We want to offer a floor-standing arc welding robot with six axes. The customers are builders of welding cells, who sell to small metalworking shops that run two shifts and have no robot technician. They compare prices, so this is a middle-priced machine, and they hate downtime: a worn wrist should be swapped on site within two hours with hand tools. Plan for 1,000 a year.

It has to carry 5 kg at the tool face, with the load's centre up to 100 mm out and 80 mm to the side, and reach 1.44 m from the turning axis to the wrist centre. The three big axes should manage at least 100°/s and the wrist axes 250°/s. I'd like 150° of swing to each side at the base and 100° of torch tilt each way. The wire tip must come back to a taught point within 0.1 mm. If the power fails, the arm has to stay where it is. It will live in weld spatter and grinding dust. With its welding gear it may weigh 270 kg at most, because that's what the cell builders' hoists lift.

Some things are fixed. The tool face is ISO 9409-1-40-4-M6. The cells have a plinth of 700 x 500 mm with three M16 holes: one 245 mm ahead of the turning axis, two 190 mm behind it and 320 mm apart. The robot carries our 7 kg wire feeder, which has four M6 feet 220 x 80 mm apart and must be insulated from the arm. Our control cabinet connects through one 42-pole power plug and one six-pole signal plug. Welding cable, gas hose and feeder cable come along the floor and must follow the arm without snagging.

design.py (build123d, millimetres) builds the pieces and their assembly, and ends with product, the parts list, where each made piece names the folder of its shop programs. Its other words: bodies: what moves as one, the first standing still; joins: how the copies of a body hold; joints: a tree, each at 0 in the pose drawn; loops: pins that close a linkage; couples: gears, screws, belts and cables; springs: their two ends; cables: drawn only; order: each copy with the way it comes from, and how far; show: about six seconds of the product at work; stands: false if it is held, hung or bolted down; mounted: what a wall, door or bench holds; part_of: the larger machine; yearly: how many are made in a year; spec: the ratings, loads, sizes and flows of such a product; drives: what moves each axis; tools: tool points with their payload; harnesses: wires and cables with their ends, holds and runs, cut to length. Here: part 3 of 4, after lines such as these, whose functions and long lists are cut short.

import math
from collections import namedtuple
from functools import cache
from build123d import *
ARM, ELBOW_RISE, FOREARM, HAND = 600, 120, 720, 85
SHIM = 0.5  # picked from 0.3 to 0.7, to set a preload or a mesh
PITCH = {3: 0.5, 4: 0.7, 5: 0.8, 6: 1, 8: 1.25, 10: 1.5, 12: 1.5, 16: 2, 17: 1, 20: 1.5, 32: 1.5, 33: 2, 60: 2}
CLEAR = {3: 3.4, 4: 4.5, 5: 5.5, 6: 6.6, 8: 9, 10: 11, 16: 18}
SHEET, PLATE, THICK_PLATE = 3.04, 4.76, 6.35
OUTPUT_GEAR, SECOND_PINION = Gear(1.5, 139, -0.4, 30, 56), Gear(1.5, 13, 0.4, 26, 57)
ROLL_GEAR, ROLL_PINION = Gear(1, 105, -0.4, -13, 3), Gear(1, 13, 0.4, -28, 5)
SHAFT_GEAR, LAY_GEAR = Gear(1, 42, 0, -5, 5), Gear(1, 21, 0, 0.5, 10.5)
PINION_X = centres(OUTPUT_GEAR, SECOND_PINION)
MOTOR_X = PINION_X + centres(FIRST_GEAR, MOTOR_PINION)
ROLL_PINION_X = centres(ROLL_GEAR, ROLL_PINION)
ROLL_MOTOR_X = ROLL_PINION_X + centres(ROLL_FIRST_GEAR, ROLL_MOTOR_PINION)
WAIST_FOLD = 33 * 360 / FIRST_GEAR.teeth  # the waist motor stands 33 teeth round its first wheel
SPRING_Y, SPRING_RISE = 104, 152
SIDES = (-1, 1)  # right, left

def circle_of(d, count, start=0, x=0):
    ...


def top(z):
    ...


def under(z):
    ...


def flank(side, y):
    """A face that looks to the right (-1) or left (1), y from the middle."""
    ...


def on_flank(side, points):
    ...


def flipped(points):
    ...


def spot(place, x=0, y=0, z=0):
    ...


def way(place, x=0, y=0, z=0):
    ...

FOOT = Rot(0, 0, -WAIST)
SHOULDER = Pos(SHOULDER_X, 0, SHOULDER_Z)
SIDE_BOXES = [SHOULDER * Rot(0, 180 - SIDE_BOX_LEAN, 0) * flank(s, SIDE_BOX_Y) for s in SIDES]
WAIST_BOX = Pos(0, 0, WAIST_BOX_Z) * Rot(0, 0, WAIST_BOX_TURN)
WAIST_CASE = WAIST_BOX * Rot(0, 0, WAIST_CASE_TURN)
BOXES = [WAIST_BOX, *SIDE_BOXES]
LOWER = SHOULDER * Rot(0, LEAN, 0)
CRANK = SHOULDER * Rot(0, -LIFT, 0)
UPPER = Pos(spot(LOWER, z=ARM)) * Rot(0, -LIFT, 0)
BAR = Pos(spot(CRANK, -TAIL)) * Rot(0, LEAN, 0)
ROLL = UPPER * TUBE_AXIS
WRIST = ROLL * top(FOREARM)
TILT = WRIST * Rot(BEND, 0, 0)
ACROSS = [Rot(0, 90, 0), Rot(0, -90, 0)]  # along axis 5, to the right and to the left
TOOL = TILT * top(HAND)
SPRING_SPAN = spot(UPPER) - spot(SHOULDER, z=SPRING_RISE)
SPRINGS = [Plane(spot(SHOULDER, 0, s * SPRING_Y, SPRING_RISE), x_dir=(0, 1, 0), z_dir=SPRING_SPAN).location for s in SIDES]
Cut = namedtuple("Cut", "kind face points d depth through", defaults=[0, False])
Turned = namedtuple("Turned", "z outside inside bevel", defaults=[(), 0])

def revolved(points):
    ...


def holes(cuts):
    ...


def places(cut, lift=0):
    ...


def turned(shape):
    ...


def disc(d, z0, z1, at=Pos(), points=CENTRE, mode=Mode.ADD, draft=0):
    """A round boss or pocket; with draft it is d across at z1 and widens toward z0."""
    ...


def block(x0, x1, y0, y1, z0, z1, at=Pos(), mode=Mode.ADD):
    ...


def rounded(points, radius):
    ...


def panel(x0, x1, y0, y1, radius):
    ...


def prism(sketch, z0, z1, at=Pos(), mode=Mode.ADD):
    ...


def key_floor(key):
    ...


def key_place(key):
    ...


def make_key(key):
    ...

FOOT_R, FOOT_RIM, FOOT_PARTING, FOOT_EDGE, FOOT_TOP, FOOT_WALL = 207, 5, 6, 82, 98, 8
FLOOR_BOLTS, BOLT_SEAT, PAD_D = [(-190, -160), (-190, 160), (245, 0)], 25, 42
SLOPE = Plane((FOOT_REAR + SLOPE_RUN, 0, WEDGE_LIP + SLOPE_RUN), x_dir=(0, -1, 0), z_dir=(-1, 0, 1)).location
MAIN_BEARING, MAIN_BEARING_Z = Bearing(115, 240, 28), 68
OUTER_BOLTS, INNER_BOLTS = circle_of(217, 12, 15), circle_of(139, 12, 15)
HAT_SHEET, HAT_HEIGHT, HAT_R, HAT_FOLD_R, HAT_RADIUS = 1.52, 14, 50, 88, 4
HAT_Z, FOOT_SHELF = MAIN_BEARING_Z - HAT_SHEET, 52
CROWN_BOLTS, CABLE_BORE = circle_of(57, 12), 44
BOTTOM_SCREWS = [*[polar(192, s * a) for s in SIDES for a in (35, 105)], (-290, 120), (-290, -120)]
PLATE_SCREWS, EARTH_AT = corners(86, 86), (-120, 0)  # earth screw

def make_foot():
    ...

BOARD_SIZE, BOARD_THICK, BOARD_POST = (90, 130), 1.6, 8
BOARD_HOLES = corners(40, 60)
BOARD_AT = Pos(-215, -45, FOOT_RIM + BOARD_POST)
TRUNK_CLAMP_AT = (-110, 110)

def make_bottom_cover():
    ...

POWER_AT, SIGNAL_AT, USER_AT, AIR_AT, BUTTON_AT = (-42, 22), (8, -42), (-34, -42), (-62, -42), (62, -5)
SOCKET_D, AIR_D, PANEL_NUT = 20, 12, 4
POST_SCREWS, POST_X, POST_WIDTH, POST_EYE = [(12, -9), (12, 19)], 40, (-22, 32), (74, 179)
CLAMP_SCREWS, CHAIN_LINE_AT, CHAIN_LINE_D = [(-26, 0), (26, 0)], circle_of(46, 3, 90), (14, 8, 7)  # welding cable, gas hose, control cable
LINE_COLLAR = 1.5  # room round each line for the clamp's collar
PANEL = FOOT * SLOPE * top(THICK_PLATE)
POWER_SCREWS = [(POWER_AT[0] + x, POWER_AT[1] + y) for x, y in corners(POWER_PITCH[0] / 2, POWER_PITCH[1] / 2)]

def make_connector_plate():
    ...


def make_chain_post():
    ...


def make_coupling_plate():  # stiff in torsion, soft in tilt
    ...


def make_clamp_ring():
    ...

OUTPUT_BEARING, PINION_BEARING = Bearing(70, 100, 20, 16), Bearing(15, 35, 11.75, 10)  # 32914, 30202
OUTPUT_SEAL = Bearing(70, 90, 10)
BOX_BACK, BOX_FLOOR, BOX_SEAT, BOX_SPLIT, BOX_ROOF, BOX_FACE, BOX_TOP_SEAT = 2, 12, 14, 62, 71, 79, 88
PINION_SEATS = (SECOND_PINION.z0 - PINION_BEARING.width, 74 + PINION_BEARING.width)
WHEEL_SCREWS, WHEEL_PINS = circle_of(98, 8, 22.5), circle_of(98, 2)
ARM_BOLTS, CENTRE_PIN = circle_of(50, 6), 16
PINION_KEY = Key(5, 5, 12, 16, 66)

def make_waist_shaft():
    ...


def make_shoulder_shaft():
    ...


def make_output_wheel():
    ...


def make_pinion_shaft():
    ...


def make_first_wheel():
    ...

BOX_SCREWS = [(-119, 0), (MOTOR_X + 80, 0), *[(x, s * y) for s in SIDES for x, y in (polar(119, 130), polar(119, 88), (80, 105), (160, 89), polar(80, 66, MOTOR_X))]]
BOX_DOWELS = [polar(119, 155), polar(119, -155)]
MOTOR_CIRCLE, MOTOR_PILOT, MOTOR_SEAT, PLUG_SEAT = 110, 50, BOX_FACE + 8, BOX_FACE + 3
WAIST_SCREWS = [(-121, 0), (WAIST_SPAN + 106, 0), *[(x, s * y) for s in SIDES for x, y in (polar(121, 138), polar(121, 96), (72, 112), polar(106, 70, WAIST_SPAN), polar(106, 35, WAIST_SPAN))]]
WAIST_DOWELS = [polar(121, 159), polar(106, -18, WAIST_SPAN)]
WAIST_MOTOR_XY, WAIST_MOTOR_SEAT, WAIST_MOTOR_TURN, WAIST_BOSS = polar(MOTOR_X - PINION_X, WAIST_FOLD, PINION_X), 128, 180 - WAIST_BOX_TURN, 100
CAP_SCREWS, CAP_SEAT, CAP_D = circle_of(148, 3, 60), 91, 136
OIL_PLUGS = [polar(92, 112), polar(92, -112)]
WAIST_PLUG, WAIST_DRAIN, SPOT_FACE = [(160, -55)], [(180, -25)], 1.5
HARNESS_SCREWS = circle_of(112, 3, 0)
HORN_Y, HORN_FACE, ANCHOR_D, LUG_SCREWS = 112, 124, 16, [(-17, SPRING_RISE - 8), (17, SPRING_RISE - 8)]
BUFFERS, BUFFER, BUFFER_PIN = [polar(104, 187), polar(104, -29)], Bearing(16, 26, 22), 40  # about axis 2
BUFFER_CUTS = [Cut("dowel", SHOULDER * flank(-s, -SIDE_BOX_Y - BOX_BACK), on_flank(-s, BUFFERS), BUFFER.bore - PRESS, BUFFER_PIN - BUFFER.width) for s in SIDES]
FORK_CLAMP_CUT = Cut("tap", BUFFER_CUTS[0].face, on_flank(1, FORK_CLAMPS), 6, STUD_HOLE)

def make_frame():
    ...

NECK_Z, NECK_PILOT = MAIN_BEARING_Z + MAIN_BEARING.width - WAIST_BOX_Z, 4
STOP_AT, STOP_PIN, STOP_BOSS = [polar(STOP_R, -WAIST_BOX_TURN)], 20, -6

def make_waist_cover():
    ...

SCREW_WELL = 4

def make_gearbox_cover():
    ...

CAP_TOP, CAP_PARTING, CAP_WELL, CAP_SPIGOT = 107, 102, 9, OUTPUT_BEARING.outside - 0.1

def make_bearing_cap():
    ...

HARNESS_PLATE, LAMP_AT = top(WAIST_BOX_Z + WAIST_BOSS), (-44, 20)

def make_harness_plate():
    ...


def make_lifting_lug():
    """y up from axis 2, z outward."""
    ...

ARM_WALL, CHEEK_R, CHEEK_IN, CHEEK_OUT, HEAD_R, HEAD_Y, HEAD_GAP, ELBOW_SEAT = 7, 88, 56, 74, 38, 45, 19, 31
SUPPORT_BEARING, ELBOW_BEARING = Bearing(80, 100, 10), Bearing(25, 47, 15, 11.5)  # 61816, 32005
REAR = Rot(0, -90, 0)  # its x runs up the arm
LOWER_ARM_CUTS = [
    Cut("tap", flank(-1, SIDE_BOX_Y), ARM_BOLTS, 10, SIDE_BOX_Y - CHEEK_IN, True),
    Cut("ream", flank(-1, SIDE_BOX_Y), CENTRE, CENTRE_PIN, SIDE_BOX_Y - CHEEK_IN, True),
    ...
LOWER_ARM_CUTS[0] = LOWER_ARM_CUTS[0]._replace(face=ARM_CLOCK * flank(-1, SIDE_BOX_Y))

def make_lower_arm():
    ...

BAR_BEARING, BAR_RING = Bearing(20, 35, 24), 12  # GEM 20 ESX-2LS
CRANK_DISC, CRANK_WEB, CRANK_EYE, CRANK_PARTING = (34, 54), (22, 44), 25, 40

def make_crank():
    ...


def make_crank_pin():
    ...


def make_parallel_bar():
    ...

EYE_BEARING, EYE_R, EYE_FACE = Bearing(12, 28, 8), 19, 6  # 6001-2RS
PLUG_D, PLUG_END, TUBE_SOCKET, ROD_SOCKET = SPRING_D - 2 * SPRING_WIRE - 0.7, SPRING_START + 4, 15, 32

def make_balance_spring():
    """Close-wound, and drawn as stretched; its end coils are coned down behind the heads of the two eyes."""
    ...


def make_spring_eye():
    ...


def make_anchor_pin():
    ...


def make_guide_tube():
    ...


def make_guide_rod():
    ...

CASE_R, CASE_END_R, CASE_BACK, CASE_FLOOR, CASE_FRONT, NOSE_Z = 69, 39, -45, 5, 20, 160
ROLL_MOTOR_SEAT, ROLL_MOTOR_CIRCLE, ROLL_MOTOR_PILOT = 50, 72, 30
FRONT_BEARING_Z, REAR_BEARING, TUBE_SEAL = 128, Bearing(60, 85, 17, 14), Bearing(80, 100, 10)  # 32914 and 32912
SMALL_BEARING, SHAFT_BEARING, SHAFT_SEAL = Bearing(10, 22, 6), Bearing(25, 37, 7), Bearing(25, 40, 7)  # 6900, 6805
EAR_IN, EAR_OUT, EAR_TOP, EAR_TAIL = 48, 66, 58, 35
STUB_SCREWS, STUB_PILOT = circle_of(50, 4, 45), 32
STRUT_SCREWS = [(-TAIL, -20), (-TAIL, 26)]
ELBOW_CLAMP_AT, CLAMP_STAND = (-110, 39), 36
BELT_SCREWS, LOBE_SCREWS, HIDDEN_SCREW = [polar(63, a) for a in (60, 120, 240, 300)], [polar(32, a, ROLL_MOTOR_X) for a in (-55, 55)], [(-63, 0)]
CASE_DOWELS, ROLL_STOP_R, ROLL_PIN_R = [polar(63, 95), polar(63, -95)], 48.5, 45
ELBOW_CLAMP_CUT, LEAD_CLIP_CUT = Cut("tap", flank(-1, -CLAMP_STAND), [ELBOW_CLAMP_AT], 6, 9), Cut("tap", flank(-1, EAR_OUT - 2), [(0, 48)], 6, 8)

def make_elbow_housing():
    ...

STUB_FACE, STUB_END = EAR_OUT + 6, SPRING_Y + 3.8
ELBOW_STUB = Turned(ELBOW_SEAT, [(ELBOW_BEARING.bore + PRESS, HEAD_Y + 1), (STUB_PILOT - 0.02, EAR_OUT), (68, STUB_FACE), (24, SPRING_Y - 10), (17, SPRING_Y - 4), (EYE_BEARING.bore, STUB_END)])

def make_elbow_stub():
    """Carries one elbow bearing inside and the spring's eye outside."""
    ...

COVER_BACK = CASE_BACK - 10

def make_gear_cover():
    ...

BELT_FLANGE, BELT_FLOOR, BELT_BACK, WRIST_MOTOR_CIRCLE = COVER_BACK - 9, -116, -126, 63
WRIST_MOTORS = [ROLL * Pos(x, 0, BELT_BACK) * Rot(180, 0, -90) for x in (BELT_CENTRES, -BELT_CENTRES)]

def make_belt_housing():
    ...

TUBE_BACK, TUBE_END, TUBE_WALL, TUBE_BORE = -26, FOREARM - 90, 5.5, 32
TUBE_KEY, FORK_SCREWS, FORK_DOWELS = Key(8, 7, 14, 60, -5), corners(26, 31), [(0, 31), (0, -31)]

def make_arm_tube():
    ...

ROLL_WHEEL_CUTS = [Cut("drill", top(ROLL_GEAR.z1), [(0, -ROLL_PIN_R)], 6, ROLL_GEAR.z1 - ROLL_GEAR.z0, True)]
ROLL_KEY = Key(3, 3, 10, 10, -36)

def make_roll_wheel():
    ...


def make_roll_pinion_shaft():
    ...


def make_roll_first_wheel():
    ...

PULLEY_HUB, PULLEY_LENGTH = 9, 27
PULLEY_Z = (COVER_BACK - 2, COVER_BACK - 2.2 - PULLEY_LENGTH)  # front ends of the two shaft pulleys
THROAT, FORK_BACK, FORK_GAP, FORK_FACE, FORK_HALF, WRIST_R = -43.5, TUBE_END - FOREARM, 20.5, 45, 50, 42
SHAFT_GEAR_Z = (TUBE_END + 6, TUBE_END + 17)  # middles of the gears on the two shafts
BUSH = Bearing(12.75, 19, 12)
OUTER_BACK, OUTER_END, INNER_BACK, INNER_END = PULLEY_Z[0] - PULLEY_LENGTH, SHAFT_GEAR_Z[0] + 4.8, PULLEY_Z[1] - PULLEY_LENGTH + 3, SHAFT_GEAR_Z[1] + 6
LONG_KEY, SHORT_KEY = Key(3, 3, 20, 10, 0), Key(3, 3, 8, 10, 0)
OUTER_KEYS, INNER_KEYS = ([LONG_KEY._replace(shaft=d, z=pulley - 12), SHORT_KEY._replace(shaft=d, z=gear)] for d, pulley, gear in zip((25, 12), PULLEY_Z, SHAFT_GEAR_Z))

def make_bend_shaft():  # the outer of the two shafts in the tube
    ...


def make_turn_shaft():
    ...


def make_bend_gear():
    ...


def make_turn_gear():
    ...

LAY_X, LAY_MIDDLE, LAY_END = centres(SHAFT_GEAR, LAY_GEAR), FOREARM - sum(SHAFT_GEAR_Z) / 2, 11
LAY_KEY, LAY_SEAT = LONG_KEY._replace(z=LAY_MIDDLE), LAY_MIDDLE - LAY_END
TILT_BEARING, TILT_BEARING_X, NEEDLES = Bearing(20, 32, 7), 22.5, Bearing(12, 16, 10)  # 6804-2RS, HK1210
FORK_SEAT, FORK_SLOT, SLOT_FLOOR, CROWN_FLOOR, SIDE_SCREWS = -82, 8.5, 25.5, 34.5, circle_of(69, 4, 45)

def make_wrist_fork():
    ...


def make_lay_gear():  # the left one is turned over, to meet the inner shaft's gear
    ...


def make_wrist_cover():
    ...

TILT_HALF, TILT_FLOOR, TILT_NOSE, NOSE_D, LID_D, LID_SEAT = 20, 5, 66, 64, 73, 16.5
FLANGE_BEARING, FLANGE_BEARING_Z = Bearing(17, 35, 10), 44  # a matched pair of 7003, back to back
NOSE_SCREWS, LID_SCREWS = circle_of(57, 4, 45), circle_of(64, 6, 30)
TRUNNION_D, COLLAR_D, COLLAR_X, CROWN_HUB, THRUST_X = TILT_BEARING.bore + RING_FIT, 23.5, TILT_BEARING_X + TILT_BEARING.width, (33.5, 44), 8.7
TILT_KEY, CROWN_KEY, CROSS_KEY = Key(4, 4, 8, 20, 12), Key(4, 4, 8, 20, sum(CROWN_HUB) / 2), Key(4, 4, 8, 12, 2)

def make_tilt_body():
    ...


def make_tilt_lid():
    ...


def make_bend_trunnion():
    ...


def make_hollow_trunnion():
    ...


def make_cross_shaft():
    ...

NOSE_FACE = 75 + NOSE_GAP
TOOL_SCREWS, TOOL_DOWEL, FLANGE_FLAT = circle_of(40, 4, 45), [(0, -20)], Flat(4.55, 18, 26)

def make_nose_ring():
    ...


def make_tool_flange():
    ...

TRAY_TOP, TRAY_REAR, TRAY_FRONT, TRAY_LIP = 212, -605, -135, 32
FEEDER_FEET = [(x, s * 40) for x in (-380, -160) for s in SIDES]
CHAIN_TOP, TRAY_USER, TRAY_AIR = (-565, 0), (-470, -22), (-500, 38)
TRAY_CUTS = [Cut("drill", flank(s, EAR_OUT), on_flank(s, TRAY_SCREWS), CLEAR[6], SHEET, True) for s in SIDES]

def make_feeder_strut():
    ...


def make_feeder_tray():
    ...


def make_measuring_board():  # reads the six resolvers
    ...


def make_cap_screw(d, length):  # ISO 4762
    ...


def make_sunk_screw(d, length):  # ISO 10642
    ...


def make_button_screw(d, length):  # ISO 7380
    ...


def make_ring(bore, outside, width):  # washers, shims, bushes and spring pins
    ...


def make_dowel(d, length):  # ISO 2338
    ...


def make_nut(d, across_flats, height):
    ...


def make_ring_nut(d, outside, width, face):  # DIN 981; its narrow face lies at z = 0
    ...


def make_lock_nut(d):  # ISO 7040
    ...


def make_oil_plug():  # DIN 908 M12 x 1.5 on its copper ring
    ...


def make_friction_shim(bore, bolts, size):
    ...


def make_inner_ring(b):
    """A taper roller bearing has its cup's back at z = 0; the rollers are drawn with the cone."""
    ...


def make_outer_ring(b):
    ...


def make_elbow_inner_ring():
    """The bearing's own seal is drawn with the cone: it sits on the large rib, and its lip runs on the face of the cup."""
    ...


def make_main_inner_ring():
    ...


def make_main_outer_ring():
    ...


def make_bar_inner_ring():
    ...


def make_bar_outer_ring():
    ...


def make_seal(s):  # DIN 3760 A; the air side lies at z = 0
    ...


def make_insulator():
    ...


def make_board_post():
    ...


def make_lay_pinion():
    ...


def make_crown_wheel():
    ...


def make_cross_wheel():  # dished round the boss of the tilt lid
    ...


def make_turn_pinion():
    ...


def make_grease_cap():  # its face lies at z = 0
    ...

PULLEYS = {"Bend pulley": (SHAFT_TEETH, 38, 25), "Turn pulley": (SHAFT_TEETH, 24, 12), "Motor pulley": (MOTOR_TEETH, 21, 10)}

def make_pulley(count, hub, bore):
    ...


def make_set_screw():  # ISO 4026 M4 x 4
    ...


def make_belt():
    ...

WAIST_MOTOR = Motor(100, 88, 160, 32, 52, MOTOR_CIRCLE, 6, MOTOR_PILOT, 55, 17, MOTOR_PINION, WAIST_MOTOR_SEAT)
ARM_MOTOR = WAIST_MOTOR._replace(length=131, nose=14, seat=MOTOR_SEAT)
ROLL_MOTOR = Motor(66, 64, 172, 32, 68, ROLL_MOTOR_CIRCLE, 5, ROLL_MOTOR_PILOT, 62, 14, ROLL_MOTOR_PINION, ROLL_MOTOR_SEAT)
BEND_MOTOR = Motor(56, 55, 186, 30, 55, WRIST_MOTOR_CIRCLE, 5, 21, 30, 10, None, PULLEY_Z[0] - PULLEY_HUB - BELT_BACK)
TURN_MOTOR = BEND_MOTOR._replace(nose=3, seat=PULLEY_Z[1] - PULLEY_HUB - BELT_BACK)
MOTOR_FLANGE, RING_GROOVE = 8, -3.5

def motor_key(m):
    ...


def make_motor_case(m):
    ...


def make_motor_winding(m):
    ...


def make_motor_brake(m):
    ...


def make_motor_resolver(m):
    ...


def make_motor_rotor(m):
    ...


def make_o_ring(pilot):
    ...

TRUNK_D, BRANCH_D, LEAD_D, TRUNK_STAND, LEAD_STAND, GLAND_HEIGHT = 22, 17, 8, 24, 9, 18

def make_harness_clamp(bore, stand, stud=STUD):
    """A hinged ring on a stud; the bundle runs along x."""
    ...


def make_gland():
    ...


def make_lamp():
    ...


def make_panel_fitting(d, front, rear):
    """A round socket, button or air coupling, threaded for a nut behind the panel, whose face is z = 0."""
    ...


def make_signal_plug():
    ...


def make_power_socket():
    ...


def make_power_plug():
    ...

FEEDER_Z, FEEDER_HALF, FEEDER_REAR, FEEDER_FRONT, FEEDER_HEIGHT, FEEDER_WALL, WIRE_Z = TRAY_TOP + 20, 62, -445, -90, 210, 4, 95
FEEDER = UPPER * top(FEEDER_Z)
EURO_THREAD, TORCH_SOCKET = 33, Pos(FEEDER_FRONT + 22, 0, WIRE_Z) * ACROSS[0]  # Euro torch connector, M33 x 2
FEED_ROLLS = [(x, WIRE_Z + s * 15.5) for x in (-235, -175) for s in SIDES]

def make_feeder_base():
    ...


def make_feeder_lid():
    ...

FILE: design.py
def make_feeder_drive():  # motor, roll plate, four grooved rolls, guides, pressure adjusters and gas valve
    right, along = flank(-1, 0), Plane.YZ.location
    with BuildPart() as part:
        block(-275, -135, 8, 18, FEEDER_WALL, 140)
        block(-245, -175, 18, 52, 50, 120)
        disc(42, -375, -245, along, [(34, 80)])
        with Locations(*[right * Pos(x, z) for x, z in FEED_ROLLS]):
            add(revolved([(0, -12), (5, -12), (5, -6), (15, -6), (15, -0.7), (14.3, 0), (15, 0.7), (15, 6), (5, 6), (5, 8), (0, 8)]))
        for x0, x1 in ((-275, -254), (-214, -196), (-156, -135)):
            block(x0, x1, -8, 8, WIRE_Z - 10, WIRE_Z + 10)
        disc(15, WIRE_Z + 10, 165, points=[(-265, 0), (-150, 0)])
        disc(8, FEEDER_REAR + FEEDER_WALL, -275, along, [(0, WIRE_Z)])
        disc(14, -135, FEEDER_FRONT - FEEDER_WALL, along, [(0, WIRE_Z)])
        block(-400, -275, 8, 12, 20, 40)
        block(-410, -375, -40, 9, 18, 50)
    return part.part


HOSE_PLUG = FEEDER * TORCH_SOCKET
HOSE_PLUG_LENGTH = 135


def make_hose_plug():
    with BuildPart() as part:
        add(turned(Turned(0, [(52, 34), (42, HOSE_PLUG_LENGTH - 15), (34, HOSE_PLUG_LENGTH)], [(EURO_THREAD, 10), (0, HOSE_PLUG_LENGTH)])))
        prism(panel(72, 122, -14, 14, 6), 0, 34, REAR)
    return part.part


SENSOR_LENGTH = 62
SENSOR_CUTS = [Cut("drill", top(SENSOR_LENGTH), TOOL_SCREWS, CLEAR[6], SENSOR_LENGTH, True), Cut("mill", top(SENSOR_LENGTH), TOOL_SCREWS, 11, SENSOR_LENGTH - 9),
               Cut("mill", under(0), flipped(TOOL_DOWEL), 6, 7), Cut("tap", top(SENSOR_LENGTH), [(-22, 0), (22, 0)], 6, 12)]
TORCH_LINE = [(-88, 66), (-30, 198), (6, 272), (30, 300), (68, 334)]  # y and z from the flange: hose, neck, bend, nozzle, tip


def torch_leg(k):
    a, b = (Vector(0, *p) for p in TORCH_LINE[k:k + 2])
    return Plane(a, x_dir=(1, 0, 0), z_dir=b - a).location, (b - a).length


def make_collision_sensor():
    with BuildPart() as part:
        add(turned(Turned(-3, [(24.96, 0), (63, 12), (70, 44), (60, 52), (66, SENSOR_LENGTH)])))
        block(-12, 12, 30, 44, 22, 44)
        holes(SENSOR_CUTS)
    return part.part


def make_torch_holder():
    at, _ = torch_leg(0)
    with BuildPart() as part:
        disc(62, SENSOR_LENGTH, SENSOR_LENGTH + 10)
        prism(rounded([(14, 68), (14, 86), (-14, 160), (-52, 148), (-74, 96), (-30, 68)], 4), -10, 10, Plane.YZ.location)
        disc(52, 28, 100, at)
        disc(42, -20, 150, at, mode=Mode.SUBTRACT)
        disc(CLEAR[6], SENSOR_LENGTH, SENSOR_LENGTH + 10, points=SENSOR_CUTS[-1].points, mode=Mode.SUBTRACT)
    return part.part


def make_torch_body():
    at, length = torch_leg(0)
    with BuildPart() as part:
        add(at * turned(Turned(0, [(34, 10), (42, length - 22), (36, length)])))
    return part.part


def make_torch_neck():
    (first, length), (last, nozzle) = torch_leg(0), torch_leg(3)
    with BuildPart() as part:
        with BuildLine() as path:
            FilletPolyline(spot(first, z=length), spot(first, z=length + 70), spot(last), radius=60)
        with BuildSketch(Plane(first * top(length))):
            Circle(8.5)
        sweep(path=path.line)
        add(last * revolved([(0, -4), (12, -4), (12, 14), (11, 16), (11, nozzle - 10), (8.5, nozzle + 8), (7, nozzle + 8), (7, 20), (3, 20), (2, nozzle + 8), (0, nozzle + 8)]))
    return part.part


CHAIN_CLAMP, LINK_D, LINK_WALL, LINK_WIDTH, LINK_PITCH, LINK_BALL = 22, 66, 3, 24, 42, 18
CHAIN_ENDS = [UPPER * Pos(*CHAIN_TOP) * under(TRAY_TOP - SHEET), PANEL * Plane((POST_X, *POST_EYE), x_dir=(0, 1, 0), z_dir=(-1, 0, 0)).location]
CHAIN_JOINT, SWIVEL_D = CHAIN_CLAMP + 14, LINK_BALL + 6
CHAIN_WAY = [(-372, 25, 258), (-425, 95, 190), (-495, 112, 94), (-587, 46, 44), (-695, -65, 42), (-815, -180, 42), (-870, -320, 42), (-790, -425, 62), (-670, -385, 132),
             (-616, -265, 300), (-606, -160, 490), (-598, -60, 690), (-588, -8, 900)]
CHAIN_CLAMP_CUTS = [Cut("tap", under(0), CLAMP_SCREWS, 6, CHAIN_CLAMP, True)]


def chain_ball(z):
    disc(8, z - 16, z)
    with Locations(top(z)):
        Sphere(LINK_BALL / 2)


def chain_socket(at):
    """It opens toward -z, and springs over the ball."""
    disc(SWIVEL_D, -3, 16, at)
    with Locations(at):
        Sphere(LINK_BALL / 2 + 0.1, mode=Mode.SUBTRACT)


def make_chain_clamp(ball):
    """It grips the three lines, and its collars line their holes in the steel."""
    with BuildPart() as part:
        prism(panel(-35, 35, -28, 35, 18) if ball else panel(-35, 35, -35, 28, 18), 0, CHAIN_CLAMP)
        for at, size in zip(CHAIN_LINE_AT if ball else flipped(CHAIN_LINE_AT), CHAIN_LINE_D):
            disc(size + 2 * LINE_COLLAR - 0.6, -(THICK_PLATE if ball else SHEET) - 1, 0, points=[at])
            disc(size, -CHAIN_CLAMP, CHAIN_CLAMP, points=[at], mode=Mode.SUBTRACT)
        if ball:
            chain_ball(CHAIN_JOINT)
        else:
            disc(SWIVEL_D + 0.1, 6, CHAIN_CLAMP, mode=Mode.SUBTRACT)
            disc(SWIVEL_D + 6.2, 6, 10.2, mode=Mode.SUBTRACT)
        holes(CHAIN_CLAMP_CUTS)
    return part.part


def make_chain_swivel():
    with BuildPart() as part:
        disc(SWIVEL_D, 10, CHAIN_CLAMP)
        disc(SWIVEL_D + 6, 6.1, 10.1)
        chain_socket(under(CHAIN_JOINT))
    return part.part


@cache
def make_chain_link():
    """A slit ring on three spokes; the lines are pressed in through the slits."""
    with BuildPart() as part:
        with Locations(top(LINK_PITCH / 2)):
            Cylinder(LINK_D / 2, LINK_WIDTH)
            Cylinder(LINK_D / 2 - LINK_WALL, LINK_WIDTH, mode=Mode.SUBTRACT)
            Cylinder(7, 12)
            with PolarLocations(LINK_D / 4, 3, 30):
                Box(LINK_D / 2 - LINK_WALL, LINK_WALL, LINK_WIDTH - 8)
            with PolarLocations(LINK_D / 2, 3, 90):
                Box(20, 6, LINK_WIDTH, mode=Mode.SUBTRACT)
        chain_ball(LINK_PITCH)
        chain_socket(Pos())
    return part.part

def chain_links():
    """The place of each link from the foot upward, a pitch apart along the way that the chain hangs."""
    (last, lead_out), (first, lead_in) = ([spot(e, z=CHAIN_JOINT + z) for z in (0, LINK_PITCH)] for e in CHAIN_ENDS)
    path = Edge.make_spline([first, lead_in, *map(Vector, CHAIN_WAY), lead_out, last])
    count = round(path.length / LINK_PITCH)
    knots = [path @ (k / count) for k in range(count + 1)]
    for anchor in (last, first) * 30:
        knots = [anchor, *knots[-2::-1]]
        for k in range(count):
            knots[k + 1] = knots[k] + (knots[k + 1] - knots[k]).normalized() * LINK_PITCH
    links = [CHAIN_ENDS[1]]
    for a, b in zip(knots, knots[1:]):
        links.append(Plane(a, x_dir=way(links[-1], y=1).cross(b - a), z_dir=b - a).location)
    twist = way(links[-1], 1).get_signed_angle(way(CHAIN_ENDS[0], 1), way(links[-1], z=1))
    return [at * Rot(0, 0, twist * k / count) for k, at in enumerate(links)][1:]


LINKS = chain_links()


# ---------------------------------------------------------------- places of the copies
def along_x(x):
    return Pos(x, 0)


PINIONS = [box * along_x(PINION_X) for box in BOXES]
ROLL_PINION_AT = ROLL * along_x(ROLL_PINION_X)
WAIST_MOTOR_AT = WAIST_BOX * Pos(*WAIST_MOTOR_XY, WAIST_MOTOR_SEAT) * Rot(0, 0, WAIST_FOLD)
WAIST_CASE_AT = WAIST_MOTOR_AT * Rot(0, 0, WAIST_MOTOR_TURN - WAIST_FOLD)
ARM_MOTORS = [box * Pos(MOTOR_X, 0, MOTOR_SEAT) for box in SIDE_BOXES]
ROLL_MOTOR_AT = ROLL * Pos(ROLL_MOTOR_X, 0, ROLL_MOTOR_SEAT)
ROLL_CASE_AT = ROLL_MOTOR_AT * Rot(0, 0, 90)
EYES = [at * end for at in SPRINGS for end in (Pos(), under(SPRING_SPAN.length))]
SHAFT_PULLEYS = [ROLL * under(z) for z in PULLEY_Z]
MOTOR_PULLEYS = [at * under(PULLEY_LENGTH - m.seat) for at, m in zip(WRIST_MOTORS, (BEND_MOTOR, TURN_MOTOR))]
BOTTOM = FOOT * top(FOOT_RIM - PLATE)
TRUNK_CLAMP = FOOT * Pos(*TRUNK_CLAMP_AT, FOOT_RIM) * Rot(0, 0, 20)
BRANCH_CLAMPS = [places(FORK_CLAMP_CUT)[0] * Rot(0, 0, -15),
                 LOWER * places(LOWER_ARM_CUTS[-1])[0], UPPER * flank(-1, -CLAMP_STAND) * Pos(*ELBOW_CLAMP_AT), places(FORK_CLAMP_CUT)[1] * Rot(0, 0, -85)]
LEAD_CLIP = UPPER * places(LEAD_CLIP_CUT)[0]
POWER_SOCKET, SIGNAL_SOCKET, BUTTON = (PANEL * Pos(*at) for at in (POWER_AT, SIGNAL_AT, BUTTON_AT))
PANEL_WALLS = [THICK_PLATE, SHEET]  # at the foot, on the tray
USER_SOCKETS = [PANEL * Pos(*USER_AT), UPPER * Pos(*TRAY_USER, TRAY_TOP)]
AIR_COUPLINGS = [PANEL * Pos(*AIR_AT), UPPER * Pos(*TRAY_AIR, TRAY_TOP)]
OUTPUT_BEARINGS = [*[box * end for box in BOXES for end in (top(BOX_SEAT), under(BOX_TOP_SEAT))], ROLL * top(FRONT_BEARING_Z)]
PINION_BEARINGS = [at * end for at in PINIONS for end in (top(PINION_SEATS[0]), under(PINION_SEATS[1]))]
SUPPORT_AT = LOWER * flank(1, CHEEK_OUT - SUPPORT_BEARING.width)
ELBOW_BEARINGS = [UPPER * flank(s, ELBOW_STUB.z) for s in SIDES]
BAR_BEARINGS = [BAR * top(z) * flank(1, 0) for z in (0, ARM)]
EYE_BEARINGS = [at * ACROSS[0] * top(-EYE_BEARING.width / 2) for at in EYES]
SMALL_BEARINGS = [ROLL_PINION_AT * top(z) for z in (CASE_FLOOR + 1, CASE_BACK - SMALL_BEARING.width)]
SHAFT_BEARINGS = [ROLL * under(TUBE_END), ROLL * top(TUBE_BACK + 8)]
LAYS = [WRIST * Rot(0, 0, turn) * along_x(LAY_X) * under(0) for turn in (0, 180)]
TRUNNIONS = [TILT * side * Rot(0, 0, 90) for side in ACROSS]
TILT_BEARINGS = [WRIST * side * top(TILT_BEARING_X) for side in ACROSS]
LONG_KEYS = [(ROLL, OUTER_KEYS[0]), (ROLL, INNER_KEYS[0]), *zip(WRIST_MOTORS, map(motor_key, (BEND_MOTOR, TURN_MOTOR))), *[(at, LAY_KEY) for at in LAYS]]
FLANGE_BEARINGS = [TILT * top(FLANGE_BEARING_Z + k * FLANGE_BEARING.width) for k in (0, 1)]
SHIMS = {"Output shim": (80, 100), "Pinion shim": (25, 35), "Elbow shim": (37, 47), "Crown shim": (20, 28)}
BUFFER_PLACES, EARTH = [at for cut in BUFFER_CUTS for at in places(cut)], FOOT * Pos(*EARTH_AT) * under(FOOT_SHELF)


def at_each(faces, points):
    return [face * Pos(x, y) for face in faces for x, y in points]


if __name__ == "__main__":
    output_wheel, pinion_shaft, first_wheel, shoulder_shaft = make_output_wheel(), make_pinion_shaft(), make_first_wheel(), make_shoulder_shaft()
    gearbox_cover, bearing_cap, spring_eye = make_gearbox_cover(), make_bearing_cap(), make_spring_eye()
    lay_gear, wrist_cover, arm_friction_shim = make_lay_gear(), make_wrist_cover(), make_friction_shim(CENTRE_PIN + 0.2, ARM_BOLTS, 10)
    assembly = Compound(children=[
        FOOT * make_foot(),  # Foot
        *[at * make_ring(17, 30, 3) for at in at_each([FOOT * top(BOLT_SEAT)], FLOOR_BOLTS)],  # Floor washer
        *[at * make_cap_screw(16, BOLT_SEAT + 3) for at in at_each([FOOT * top(BOLT_SEAT + 3)], FLOOR_BOLTS)],  # Floor bolt
        EARTH * top(1) * make_cap_screw(5, 8),  # Earth screw
        BOTTOM * make_bottom_cover(),  # Bottom cover
        *[at * make_sunk_screw(5, 12) for at in at_each([BOTTOM * under(0)], BOTTOM_SCREWS)],  # Bottom screw
        *[at * make_board_post() for at in at_each([FOOT * BOARD_AT * top(-BOARD_POST)], BOARD_HOLES)],  # Board post
        FOOT * BOARD_AT * make_measuring_board(),  # Measuring board
        *[at * make_cap_screw(3, 6) for at in at_each([FOOT * BOARD_AT * top(BOARD_THICK)], BOARD_HOLES)],  # Board screw
        TRUNK_CLAMP * make_harness_clamp(TRUNK_D, TRUNK_STAND, 4),  # Trunk clamp
        FOOT * SLOPE * make_connector_plate(),  # Connector plate
        *[at * make_button_screw(5, 12) for at in at_each([PANEL], PLATE_SCREWS)],  # Plate screw
        POWER_SOCKET * make_power_socket(),  # Power socket
        *[at * make_cap_screw(4, 10) for at in at_each([PANEL * top(4)], POWER_SCREWS)],  # Socket screw
        POWER_SOCKET * make_power_plug(),  # Power plug
        SIGNAL_SOCKET * make_panel_fitting(SOCKET_D, 16, 12),  # Signal socket
        SIGNAL_SOCKET * top(6) * make_signal_plug(),  # Signal plug
        *[at * make_panel_fitting(SOCKET_D, 16, 12) for at in USER_SOCKETS],  # User socket
        *[at * make_panel_fitting(AIR_D, 14, 16) for at in AIR_COUPLINGS],  # Air coupling
        BUTTON * make_panel_fitting(SOCKET_D, 12, 24),  # Brake release button
        *[at * under(-wall) * make_nut(SOCKET_D, 24, PANEL_NUT) for at, wall in ((SIGNAL_SOCKET, THICK_PLATE), (BUTTON, THICK_PLATE), *zip(USER_SOCKETS, PANEL_WALLS))],  # Socket nut
        *[at * under(-wall) * make_nut(AIR_D, 17, PANEL_NUT) for at, wall in zip(AIR_COUPLINGS, PANEL_WALLS)],  # Coupling nut
        PANEL * make_chain_post(),  # Chain post
        *[at * make_cap_screw(6, 14) for at in at_each([PANEL * top(THICK_PLATE)], POST_SCREWS)],  # Post screw
        # axis 1
        FOOT * top(MAIN_BEARING_Z) * make_main_outer_ring(),  # Main bearing outer ring
        WAIST_BOX * top(NECK_Z - MAIN_BEARING.width) * make_main_inner_ring(),  # Main bearing inner ring
        *[at * make_cap_screw(8, 30) for at in at_each([FOOT * under(FOOT_SHELF)], OUTER_BOLTS)],  # Outer ring screw
        *[at * make_cap_screw(8, 35) for at in at_each([WAIST_BOX * under(NECK_Z - MAIN_BEARING.width + 8.5)], INNER_BOLTS)],  # Inner ring screw
        FOOT * top(HAT_Z) * make_coupling_plate(),  # Coupling plate
        FOOT * top(HAT_Z + HAT_HEIGHT - 6) * make_clamp_ring(),  # Clamp ring
        *[at * make_cap_screw(6, 20) for at in at_each([FOOT * under(HAT_Z + HAT_HEIGHT - 6)], CROWN_BOLTS)],  # Crown screw
        FOOT * top(HAT_Z + HAT_HEIGHT + HAT_SHEET) * make_friction_shim(CABLE_BORE + 2, CROWN_BOLTS, 6),  # Waist friction shim
        WAIST_BOX * make_waist_shaft(),  # Waist shaft
        WAIST_BOX * make_waist_cover(),  # Waist cover
        WAIST_BOX * Pos(*STOP_AT[0]) * under(BOX_SEAT - 1) * make_dowel(STOP_PIN, 45),  # Stop pin
        Location() * make_frame(),  # Frame
        HARNESS_PLATE * make_harness_plate(),  # Harness plate
        *[at * make_cap_screw(5, 14) for at in at_each([HARNESS_PLATE * top(THICK_PLATE)], HARNESS_SCREWS)],  # Harness plate screw
        HARNESS_PLATE * top(THICK_PLATE) * make_gland(),  # Gland
        HARNESS_PLATE * Pos(*LAMP_AT, THICK_PLATE) * make_lamp(),  # Lamp
        # the gear trains of axes 1, 2 and 3
        *[box * shoulder_shaft for box in SIDE_BOXES],  # Shoulder shaft
        *[box * output_wheel for box in BOXES],  # Output wheel
        *[at * make_sunk_screw(8, 20) for at in at_each([box * top(OUTPUT_GEAR.z1) for box in BOXES], WHEEL_SCREWS)],  # Wheel screw
        *[at * make_ring(5, 8, 20) for at in at_each([box * under(OUTPUT_GEAR.z1) for box in BOXES], WHEEL_PINS)],  # Wheel pin
        *[at * make_outer_ring(OUTPUT_BEARING) for at in OUTPUT_BEARINGS],  # Output bearing outer ring
        *[at * make_inner_ring(OUTPUT_BEARING) for at in OUTPUT_BEARINGS],  # Output bearing inner ring
        *[box * top(BOX_BACK + 1) * make_seal(OUTPUT_SEAL) for box in BOXES],  # Output seal
        WAIST_BOX * under(WAIST_BOSS - 1) * make_seal(OUTPUT_SEAL),  # Output seal
        *[at * pinion_shaft for at in PINIONS],  # Pinion shaft
        *[at * key_place(PINION_KEY) * make_key(PINION_KEY) for at in PINIONS],  # Pinion key
        *[at * first_wheel for at in PINIONS],  # First wheel
        *[at * make_outer_ring(PINION_BEARING) for at in PINION_BEARINGS],  # Pinion bearing outer ring
        *[at * make_inner_ring(PINION_BEARING) for at in PINION_BEARINGS],  # Pinion bearing inner ring
        *[box * top(BOX_TOP_SEAT) * make_ring(*SHIMS["Output shim"], SHIM) for box in BOXES],  # Output shim
        *[at * top(PINION_SEATS[1]) * make_ring(*SHIMS["Pinion shim"], SHIM) for at in PINIONS],  # Pinion shim
        *[box * gearbox_cover for box in SIDE_BOXES],  # Gearbox cover
        *[at * make_dowel(6, 20) for at in at_each([WAIST_CASE * top(BOX_SEAT - 10)], WAIST_DOWELS)],  # Cover dowel
        *[at * make_dowel(6, 20) for at in at_each([box * top(BOX_SPLIT - 10) for box in SIDE_BOXES], BOX_DOWELS)],  # Cover dowel
        *[at * make_cap_screw(6, 25) for at in at_each([WAIST_CASE * under(BOX_BACK)], WAIST_SCREWS)],  # Cover screw
        *[at * make_cap_screw(6, 25) for at in at_each([box * top(BOX_FACE - SCREW_WELL) for box in SIDE_BOXES], BOX_SCREWS)],  # Cover screw
        WAIST_CASE * Pos(*WAIST_PLUG[0], PLUG_SEAT) * make_oil_plug(),  # Oil plug
        WAIST_CASE * Pos(*WAIST_DRAIN[0]) * under(BOX_BACK + SPOT_FACE) * make_oil_plug(),  # Oil plug
        *[at * make_oil_plug() for at in at_each([box * top(PLUG_SEAT) for box in SIDE_BOXES], OIL_PLUGS)],  # Oil plug
        *[box * bearing_cap for box in SIDE_BOXES],  # Bearing cap
        *[at * make_cap_screw(6, 16) for at in at_each([box * top(CAP_TOP - CAP_WELL) for box in SIDE_BOXES], CAP_SCREWS)],  # Cap screw
        # the six motors
        WAIST_CASE_AT * make_motor_case(WAIST_MOTOR),  # Waist motor case
        WAIST_CASE_AT * make_motor_winding(WAIST_MOTOR),  # Waist motor winding
        WAIST_CASE_AT * make_motor_brake(WAIST_MOTOR),  # Waist motor brake
        WAIST_CASE_AT * make_motor_resolver(WAIST_MOTOR),  # Waist motor resolver
        WAIST_MOTOR_AT * make_motor_rotor(WAIST_MOTOR),  # Waist motor rotor
        *[at * make_motor_case(ARM_MOTOR) for at in ARM_MOTORS],  # Arm motor case
        *[at * make_motor_winding(ARM_MOTOR) for at in ARM_MOTORS],  # Arm motor winding
        *[at * make_motor_brake(ARM_MOTOR) for at in ARM_MOTORS],  # Arm motor brake
        *[at * make_motor_resolver(ARM_MOTOR) for at in ARM_MOTORS],  # Arm motor resolver
        *[at * make_motor_rotor(ARM_MOTOR) for at in ARM_MOTORS],  # Arm motor rotor
        ROLL_CASE_AT * make_motor_case(ROLL_MOTOR),  # Roll motor case
        ROLL_CASE_AT * make_motor_winding(ROLL_MOTOR),  # Roll motor winding
        ROLL_CASE_AT * make_motor_brake(ROLL_MOTOR),  # Roll motor brake
        ROLL_CASE_AT * make_motor_resolver(ROLL_MOTOR),  # Roll motor resolver
        ROLL_MOTOR_AT * make_motor_rotor(ROLL_MOTOR),  # Roll motor rotor
        WRIST_MOTORS[0] * make_motor_case(BEND_MOTOR),  # Bend motor case
        WRIST_MOTORS[0] * make_motor_winding(BEND_MOTOR),  # Bend motor winding
        WRIST_MOTORS[0] * make_motor_brake(BEND_MOTOR),  # Bend motor brake
        WRIST_MOTORS[0] * make_motor_resolver(BEND_MOTOR),  # Bend motor resolver
        WRIST_MOTORS[0] * make_motor_rotor(BEND_MOTOR),  # Bend motor rotor
        WRIST_MOTORS[1] * make_motor_case(TURN_MOTOR),  # Turn motor case
        WRIST_MOTORS[1] * make_motor_winding(TURN_MOTOR),  # Turn motor winding
        WRIST_MOTORS[1] * make_motor_brake(TURN_MOTOR),  # Turn motor brake
        WRIST_MOTORS[1] * make_motor_resolver(TURN_MOTOR),  # Turn motor resolver
        WRIST_MOTORS[1] * make_motor_rotor(TURN_MOTOR),  # Turn motor rotor
        *[at * top(RING_GROOVE) * make_o_ring(MOTOR_PILOT) for at in (WAIST_MOTOR_AT, *ARM_MOTORS)],  # Motor seal
        *[at * make_cap_screw(6, 16) for at in at_each([m * top(MOTOR_FLANGE) for m in (WAIST_CASE_AT, *ARM_MOTORS)], circle_of(MOTOR_CIRCLE, 4, 45))],  # Motor screw
        # lower arm and parallelogram
        LOWER * make_lower_arm(),  # Lower arm
        CRANK * make_crank(),  # Crank
        *[box * top(-20) * make_dowel(CENTRE_PIN, 40) for box in SIDE_BOXES],  # Centre pin
        *[box * arm_friction_shim for box in SIDE_BOXES],  # Arm friction shim
        *[at * make_cap_screw(10, 110) for at in at_each([box * top(BOX_TOP_SEAT) for box in SIDE_BOXES], ARM_BOLTS)],  # Arm bolt
        SUPPORT_AT * make_outer_ring(SUPPORT_BEARING),  # Support bearing outer ring
        SUPPORT_AT * make_inner_ring(SUPPORT_BEARING),  # Support bearing inner ring
        *[at * under(BUFFER.width) * make_dowel(BUFFER.bore, BUFFER_PIN) for at in BUFFER_PLACES],  # Buffer pin
        *[at * make_ring(BUFFER.bore - 0.6, BUFFER.outside, BUFFER.width) for at in BUFFER_PLACES],  # Buffer
        *[at * make_harness_clamp(BRANCH_D, CLAMP_STAND) for at in BRANCH_CLAMPS],  # Harness clamp
        LEAD_CLIP * make_harness_clamp(LEAD_D, LEAD_STAND),  # Lead clip
        BAR * make_parallel_bar(),  # Parallel bar
        *[at * make_bar_outer_ring() for at in BAR_BEARINGS],  # Bar bearing outer ring
        *[at * make_bar_inner_ring() for at in BAR_BEARINGS],  # Bar bearing inner ring
        BAR_BEARINGS[0] * make_crank_pin(),  # Crank pin
        BAR_BEARINGS[0] * top(CRANK_WEB[1] + 2) * make_ring(8.4, 30, 2),  # Crank washer
        BAR_BEARINGS[0] * top(CRANK_WEB[1] + 4) * make_cap_screw(8, 20),  # Crank screw
        BAR_BEARINGS[1] * top(-60) * make_dowel(BAR_BEARING.bore, 120),  # Tail pin
        *[at * make_balance_spring() for at in SPRINGS],  # Balance spring
        *[at * spring_eye for at in EYES],  # Spring eye
        *[at * top(PLUG_END - TUBE_SOCKET) * make_guide_tube() for at in EYES[::2]],  # Guide tube
        *[at * top(PLUG_END - ROD_SOCKET) * make_guide_rod() for at in EYES[1::2]],  # Guide rod
        *[at * make_outer_ring(EYE_BEARING) for at in EYE_BEARINGS],  # Eye bearing outer ring
        *[at * make_inner_ring(EYE_BEARING) for at in EYE_BEARINGS],  # Eye bearing inner ring
        *[SHOULDER * flank(s, HORN_FACE) * Rot(0, 0, 90 + 90 * s) * make_lifting_lug() for s in SIDES],  # Lifting lug
        *[at * make_button_screw(6, 16) for s in SIDES for at in at_each([SHOULDER * flank(s, HORN_FACE + PLATE)], on_flank(s, LUG_SCREWS))],  # Lug screw
        *[SHOULDER * top(SPRING_RISE) * flank(s, 0) * make_anchor_pin() for s in SIDES],  # Anchor pin
        *[SHOULDER * top(SPRING_RISE) * flank(-s, 4 - SPRING_Y) * make_lock_nut(10) for s in SIDES],  # Anchor nut
        *[UPPER * flank(s, SPRING_Y + 4) * make_ring(5.3, 15, 1.2) for s in SIDES],  # Eye washer
        *[UPPER * flank(s, SPRING_Y + 5.2) * make_button_screw(5, 10) for s in SIDES],  # Eye screw
        # elbow and axis 4
        UPPER * make_elbow_housing(),  # Elbow housing
        *[UPPER * flank(s, 0) * make_elbow_stub() for s in SIDES],  # Elbow stub
        *[at * make_sunk_screw(6, 16) for at in at_each([UPPER * flank(s, STUB_FACE) for s in SIDES], STUB_SCREWS)],  # Stub screw
        *[at * make_outer_ring(ELBOW_BEARING) for at in ELBOW_BEARINGS],  # Elbow bearing outer ring
        *[at * make_elbow_inner_ring() for at in ELBOW_BEARINGS],  # Elbow bearing inner ring
        *[at * under(0) * make_ring(*SHIMS["Elbow shim"], SHIM) for at in ELBOW_BEARINGS],  # Elbow shim
        ROLL * make_arm_tube(),  # Arm tube
        ROLL * under(NOSE_Z) * make_seal(TUBE_SEAL),  # Tube seal
        ROLL * under(CASE_FRONT) * make_outer_ring(REAR_BEARING),  # Rear bearing outer ring
        ROLL * under(CASE_FRONT) * make_inner_ring(REAR_BEARING),  # Rear bearing inner ring
        ROLL * key_place(TUBE_KEY) * make_key(TUBE_KEY),  # Tube key
        ROLL * make_roll_wheel(),  # Roll wheel
        ROLL * Pos(*ROLL_WHEEL_CUTS[0].points[0]) * under(ROLL_GEAR.z1) * make_ring(3.6, 6, 30),  # Roll stop pin
        ROLL * under(ROLL_GEAR.z0) * make_ring_nut(60, 80, 11, 73),  # Tube nut
        ROLL_PINION_AT * make_roll_pinion_shaft(),  # Roll pinion shaft
        ROLL_PINION_AT * key_place(ROLL_KEY) * make_key(ROLL_KEY),  # Roll key
        ROLL_PINION_AT * make_roll_first_wheel(),  # Roll first wheel
        *[at * make_outer_ring(SMALL_BEARING) for at in SMALL_BEARINGS],  # Roll bearing outer ring
        *[at * make_inner_ring(SMALL_BEARING) for at in SMALL_BEARINGS],  # Roll bearing inner ring
        ROLL * make_gear_cover(),  # Gear cover
        ROLL * Pos(0, ROLL_STOP_R, COVER_BACK) * make_dowel(16, 35),  # Roll stop dowel
        ROLL * along_x(ROLL_MOTOR_X) * under(COVER_BACK) * make_oil_plug(),  # Oil plug
        *[at * make_dowel(5, 24) for at in at_each([ROLL * under(CASE_BACK + 8)], CASE_DOWELS)],  # Case dowel
        *[at * make_cap_screw(5, 20) for at in at_each([ROLL * under(COVER_BACK)], LOBE_SCREWS)],  # Case screw
        *[at * make_sunk_screw(5, 20) for at in at_each([ROLL * under(COVER_BACK)], HIDDEN_SCREW)],  # Sunk case screw
        ROLL_MOTOR_AT * top(RING_GROOVE) * make_o_ring(ROLL_MOTOR_PILOT),  # Roll motor seal
        *[at * make_cap_screw(5, 16) for at in at_each([ROLL_MOTOR_AT * top(MOTOR_FLANGE)], circle_of(ROLL_MOTOR_CIRCLE, 4, 45))],  # Roll motor screw
        # drives of axes 5 and 6
        ROLL * make_belt_housing(),  # Belt housing
        *[at * make_cap_screw(5, 30) for at in at_each([ROLL * under(BELT_FLANGE)], BELT_SCREWS)],  # Belt housing screw
        *[at * make_cap_screw(5, 16) for at in at_each([m * top(MOTOR_FLANGE) for m in WRIST_MOTORS], circle_of(WRIST_MOTOR_CIRCLE, 4, 45))],  # Wrist motor screw
        SHAFT_PULLEYS[0] * make_pulley(*PULLEYS["Bend pulley"]),  # Bend pulley
        SHAFT_PULLEYS[1] * make_pulley(*PULLEYS["Turn pulley"]),  # Turn pulley
        *[at * make_pulley(*PULLEYS["Motor pulley"]) for at in MOTOR_PULLEYS],  # Motor pulley
        *[at * key_place(key) * make_key(LONG_KEY) for at, key in LONG_KEYS],  # Long key
        *[at * Pos(key_floor(key) + key.height + 4, 0, PULLEY_HUB / 2) * ACROSS[0] * make_set_screw() for at, (_, key) in zip(SHAFT_PULLEYS + MOTOR_PULLEYS, LONG_KEYS)],  # Set screw
        *[at * Rot(0, 0, 180 * k) * top(PULLEY_HUB + 1.5) * make_belt() for k, at in enumerate(SHAFT_PULLEYS)],  # Belt
        ROLL * make_bend_shaft(),  # Bend shaft
        ROLL * make_turn_shaft(),  # Turn shaft
        *[ROLL * end * make_ring(*BUSH[:3]) for end in (top(OUTER_BACK), under(OUTER_END))],  # Shaft bush
        *[at * make_outer_ring(SHAFT_BEARING) for at in SHAFT_BEARINGS],  # Shaft bearing outer ring
        *[at * make_inner_ring(SHAFT_BEARING) for at in SHAFT_BEARINGS],  # Shaft bearing inner ring
        *[at * make_seal(SHAFT_SEAL) for at in (ROLL * under(TUBE_BACK + 7), ROLL * top(CASE_BACK - 7.5), TILT * under(NOSE_FACE))],  # Shaft seal
        *[ROLL * key_place(keys[1]) * make_key(SHORT_KEY) for keys in (OUTER_KEYS, INNER_KEYS)],  # Short key
        ROLL * top(SHAFT_GEAR_Z[0]) * make_bend_gear(),  # Bend gear
        ROLL * top(SHAFT_GEAR_Z[0] + SHAFT_GEAR.z1) * make_ring(12.1, 18, 1),  # Gear washer
        ROLL * top(SHAFT_GEAR_Z[1]) * make_turn_gear(),  # Turn gear
        # wrist
        WRIST * make_wrist_fork(),  # Wrist fork
        *[at * make_dowel(5, 16) for at in at_each([WRIST * top(FORK_BACK - 8)], FORK_DOWELS)],  # Fork dowel
        *[at * make_cap_screw(6, 16) for at in at_each([WRIST * top(FORK_SEAT)], FORK_SCREWS)],  # Fork screw

        *[at * make_lay_pinion() for at in LAYS],  # Lay pinion
        *[at * end * lay_gear for at, end in zip(LAYS, (top(LAY_MIDDLE), under(LAY_MIDDLE)))],  # Lay gear
        *[at * under(LAY_SEAT) * make_outer_ring(SMALL_BEARING) for at in LAYS],  # Lay bearing outer ring
        *[at * under(LAY_SEAT) * make_inner_ring(SMALL_BEARING) for at in LAYS],  # Lay bearing inner ring
        *[at * top(z) * make_ring(NEEDLES.bore + 0.03, NEEDLES.outside, NEEDLES.width) for at, z in zip(LAYS + TRUNNIONS[1:] * 2, (33, 33, 10.2, 20.5))],  # Needle bearing
        *[at * top(LAY_X) * make_crown_wheel() for at in TRUNNIONS],  # Crown wheel
        *[at * under(CROWN_HUB[0]) * make_ring(*SHIMS["Crown shim"], SHIM) for at in TRUNNIONS],  # Crown shim
        *[at * key_place(key) * make_key(TILT_KEY) for at, inner_key in zip(TRUNNIONS, (TILT_KEY, CROSS_KEY)) for key in (inner_key, CROWN_KEY)],  # Wrist key
        TRUNNIONS[0] * make_bend_trunnion(),  # Bend trunnion
        TRUNNIONS[1] * make_hollow_trunnion(),  # Hollow trunnion
        TRUNNIONS[1] * make_cross_shaft(),  # Cross shaft
        TRUNNIONS[1] * top(THRUST_X) * make_ring(12.1, 19, 1),  # Thrust washer
        TRUNNIONS[1] * make_cross_wheel(),  # Cross wheel
        TILT * make_turn_pinion(),  # Turn pinion
        TILT * make_tilt_body(),  # Tilt body
        TILT * ACROSS[1] * make_tilt_lid(),  # Tilt lid
        *[at * make_sunk_screw(3, 8) for at in at_each([TILT * ACROSS[1] * top(TILT_HALF)], LID_SCREWS)],  # Lid screw
        *[at * make_outer_ring(TILT_BEARING) for at in TILT_BEARINGS],  # Tilt bearing outer ring
        *[at * make_inner_ring(TILT_BEARING) for at in TILT_BEARINGS],  # Tilt bearing inner ring
        *[WRIST * side * wrist_cover for side in ACROSS],  # Wrist cover
        *[at * make_sunk_screw(3, 10) for at in at_each([WRIST * side * top(FORK_HALF) for side in ACROSS], SIDE_SCREWS)],  # Wrist cover screw
        *[WRIST * side * top(FORK_HALF) * make_grease_cap() for side in ACROSS],  # Grease cap
        *[at * make_outer_ring(FLANGE_BEARING) for at in FLANGE_BEARINGS],  # Flange bearing outer ring
        *[at * make_inner_ring(FLANGE_BEARING) for at in FLANGE_BEARINGS],  # Flange bearing inner ring
        TILT * under(FLANGE_BEARING_Z) * make_ring_nut(17, 28, 5, 22),  # Flange nut
        TILT * make_nose_ring(),  # Nose ring
        *[at * make_cap_screw(3, 16) for at in at_each([TILT * top(NOSE_FACE)], NOSE_SCREWS)],  # Nose screw
        TILT * make_tool_flange(),  # Tool flange
        # welding gear
        TOOL * Pos(*TOOL_DOWEL[0], -6) * make_dowel(6, 12),  # Tool dowel
        TOOL * make_collision_sensor(),  # Collision sensor
        *[at * make_cap_screw(6, 16) for at in at_each([TOOL * top(9)], TOOL_SCREWS)],  # Tool screw
        TOOL * make_torch_holder(),  # Torch holder
        *[at * make_cap_screw(6, 20) for at in at_each([TOOL * top(SENSOR_LENGTH + 10)], SENSOR_CUTS[-1].points)],  # Holder screw
        TOOL * make_torch_body(),  # Torch body
        TOOL * make_torch_neck(),  # Torch neck
        *[UPPER * flank(-1, y) * make_feeder_strut() for y in (EAR_OUT, -EAR_OUT - THICK_PLATE)],  # Feeder strut
        *[at * make_button_screw(8, 16) for s in SIDES for at in at_each([UPPER * flank(s, EAR_OUT + THICK_PLATE)], on_flank(s, STRUT_SCREWS))],  # Strut screw
        UPPER * make_feeder_tray(),  # Feeder tray
        *[UPPER * at * make_button_screw(6, 20) for cut in TRAY_CUTS for at in places(cut, THICK_PLATE)],  # Tray screw
        *[UPPER * at * under(-SHEET) * make_lock_nut(6) for cut in TRAY_CUTS for at in places(cut)],  # Tray nut
        *[at * make_insulator() for at in at_each([FEEDER * under(0)], FEEDER_FEET)],  # Insulator
        *[at * make_cap_screw(6, 10) for at in at_each([UPPER * under(TRAY_TOP - SHEET)], FEEDER_FEET)],  # Insulator screw
        FEEDER * make_feeder_base(),  # Feeder base
        FEEDER * make_feeder_lid(),  # Feeder lid
        FEEDER * make_feeder_drive(),  # Feeder drive
        HOSE_PLUG * make_hose_plug(),  # Hose plug
        CHAIN_ENDS[0] * make_chain_clamp(ball=False),  # Upper chain clamp
        CHAIN_ENDS[0] * make_chain_swivel(),  # Chain swivel
        CHAIN_ENDS[1] * make_chain_clamp(ball=True),  # Lower chain clamp
        *[at * make_cap_screw(6, 20) for at in at_each([end * under(-wall) for end, wall in zip(CHAIN_ENDS, PANEL_WALLS[::-1])], CLAMP_SCREWS)],  # Chain screw
        *[at * make_chain_link() for at in LINKS],  # Chain link
    ])


# ---------------------------------------------------------------- the product
def some(name, *numbers):
    return [f"{name}-{n}" for n in numbers]


def batch(name, count, k=0):
    return some(name, *range(k * count + 1, (k + 1) * count + 1))


def one(*names):
    return [f"{name}-1" for name in names]


def inner(name, *numbers):
    return some(f"{name} bearing inner ring", *numbers)


def outer(name, *numbers):
    return some(f"{name} bearing outer ring", *numbers)


def rings(name, number):
    return outer(name, number) + inner(name, number)


def thread(d, z0, z1, male=False, at=Pos()):
    return {"male": male, "d": d, "pitch": PITCH[d], "from": spot(at, z=z0), "to": spot(at, z=z1)}


def tapped(cuts):
    return [thread(cut.d, 0, -cut.depth, at=at) for cut in cuts if cut.kind == "tap" for at in places(cut)]


def made(material, finish, *names):
    return {name: {"folder": name.lower().replace(" ", "_"), "material": material, "finish": finish} for name in names}


def unit(name, grams, finish="steel", material="steel", threads=None):
    return {"bought": name, "grams": grams, "finish": finish, "material": material, **({"threads": threads} if threads else {})}


ORANGE, BLACK = "#ee5a24 paint", "black paint"
MOTOR_PARTS = {"case": (0.3, ORANGE, "aluminium"), "winding": (0.35, "copper", "copper"), "brake": (0.1, "blackened steel", "steel"),
               "resolver": (0.03, "aluminium", "steel"), "rotor": (0.22, "steel", "hardened steel")}
MOTORS = {
    "Waist": ("AC servo motor 230 V 1 kW 3.4 N m 3000 rpm with resolver, 24 V brake and pinion", 5200),
    "Arm": ("AC servo motor 230 V 0.9 kW 3 N m 3000 rpm with resolver, 24 V brake and pinion", 4500),
    "Roll": ("AC servo motor 230 V 0.2 kW 0.64 N m 3000 rpm with resolver, 24 V brake and pinion", 2600),
    "Bend": ("AC servo motor 230 V 0.1 kW 0.32 N m 3000 rpm with resolver, 24 V brake and 10:1 planetary head", 2100),
    "Turn": ("AC servo motor 230 V 0.1 kW 0.32 N m 3000 rpm with resolver, 24 V brake and short 10:1 planetary head", 2100),
}
BEARINGS = {
    "Main": ("crossed roller bearing 115 x 240 x 28, sealed", 6800), "Output": ("taper roller bearing 32914, 70 x 100 x 20", 490),
    "Pinion": ("taper roller bearing 30202, 15 x 35 x 11.75", 54), "Support": ("thin section bearing 61816-2RS, 80 x 100 x 10", 150),
    "Elbow": ("greased taper roller bearing 32005 JR RS, 25 x 47 x 15, sealed on its cone", 110), "Rear": ("taper roller bearing 32912, 60 x 85 x 17", 280),
    "Bar": ("spherical plain bearing GEM 20 ESX-2LS, 20 x 35 x 24, sealed and greased for life", 72),
}
STANDARD = {
    "ISO4762": {"Board screw": "M3x6", "Socket screw": "M4x10", "Post screw": "M6x14", "Earth screw": "M5x8", "Outer ring screw": "M8x30", "Inner ring screw": "M8x35", "Crown screw": "M6x20",
                "Harness plate screw": "M5x14", "Cover screw": "M6x25", "Cap screw": "M6x16", "Motor screw": "M6x16", "Arm bolt": "M10x110", "Crank screw": "M8x20", "Case screw": "M5x20",
                "Roll motor screw": "M5x16", "Belt housing screw": "M5x30", "Wrist motor screw": "M5x16", "Fork screw": "M6x16", "Nose screw": "M3x16", "Tool screw": "M6x16",
                "Holder screw": "M6x20", "Insulator screw": "M6x10", "Chain screw": "M6x20"},
    "ISO10642": {"Bottom screw": "M5x12", "Wheel screw": "M8x20", "Stub screw": "M6x16", "Sunk case screw": "M5x20", "Lid screw": "M3x8", "Wrist cover screw": "M3x10"},
    "ISO7380": {"Plate screw": "M5x12", "Lug screw": "M6x16", "Eye screw": "M5x10", "Strut screw": "M8x16", "Tray screw": "M6x20"},
    "ISO2338": {"Stop pin": "20x45", "Cover dowel": "6x20", "Centre pin": "16x40", "Tail pin": "20x120", "Roll stop dowel": "16x35", "Case dowel": "5x24", "Fork dowel": "5x16", "Tool dowel": "6x12"},
    "ISO7089": {"Floor washer": "M16"}, "ISO7040": {"Anchor nut": "M10", "Tray nut": "M6"}, "ISO4026": {"Set screw": "M4x4"},
    "ORING": {"Motor seal": "46.8x2", "Roll motor seal": "26.8x2"},
    "BEARING": {f"{name} bearing {ring} ring": size for ring in ("inner", "outer") for name, size in
                {"Roll": 6900, "Shaft": 6805, "Lay": 6900}.items()},
}
FEEDER_UNIT, TORCH_UNIT = "four-roll robot wire feeder 24 V 100 W with gas valve", "air-cooled MIG robot torch 350 A with holder"
PIECES = {
    **made("cast iron", ORANGE, "Foot", "Waist cover", "Frame", "Gearbox cover", "Bearing cap"),
    **made("ductile iron", ORANGE, "Lower arm", "Crank", "Parallel bar", "Spring eye", "Arm tube", "Tilt body"),
    **made("aluminium A356", ORANGE, "Elbow housing", "Gear cover", "Belt housing", "Wrist fork"),
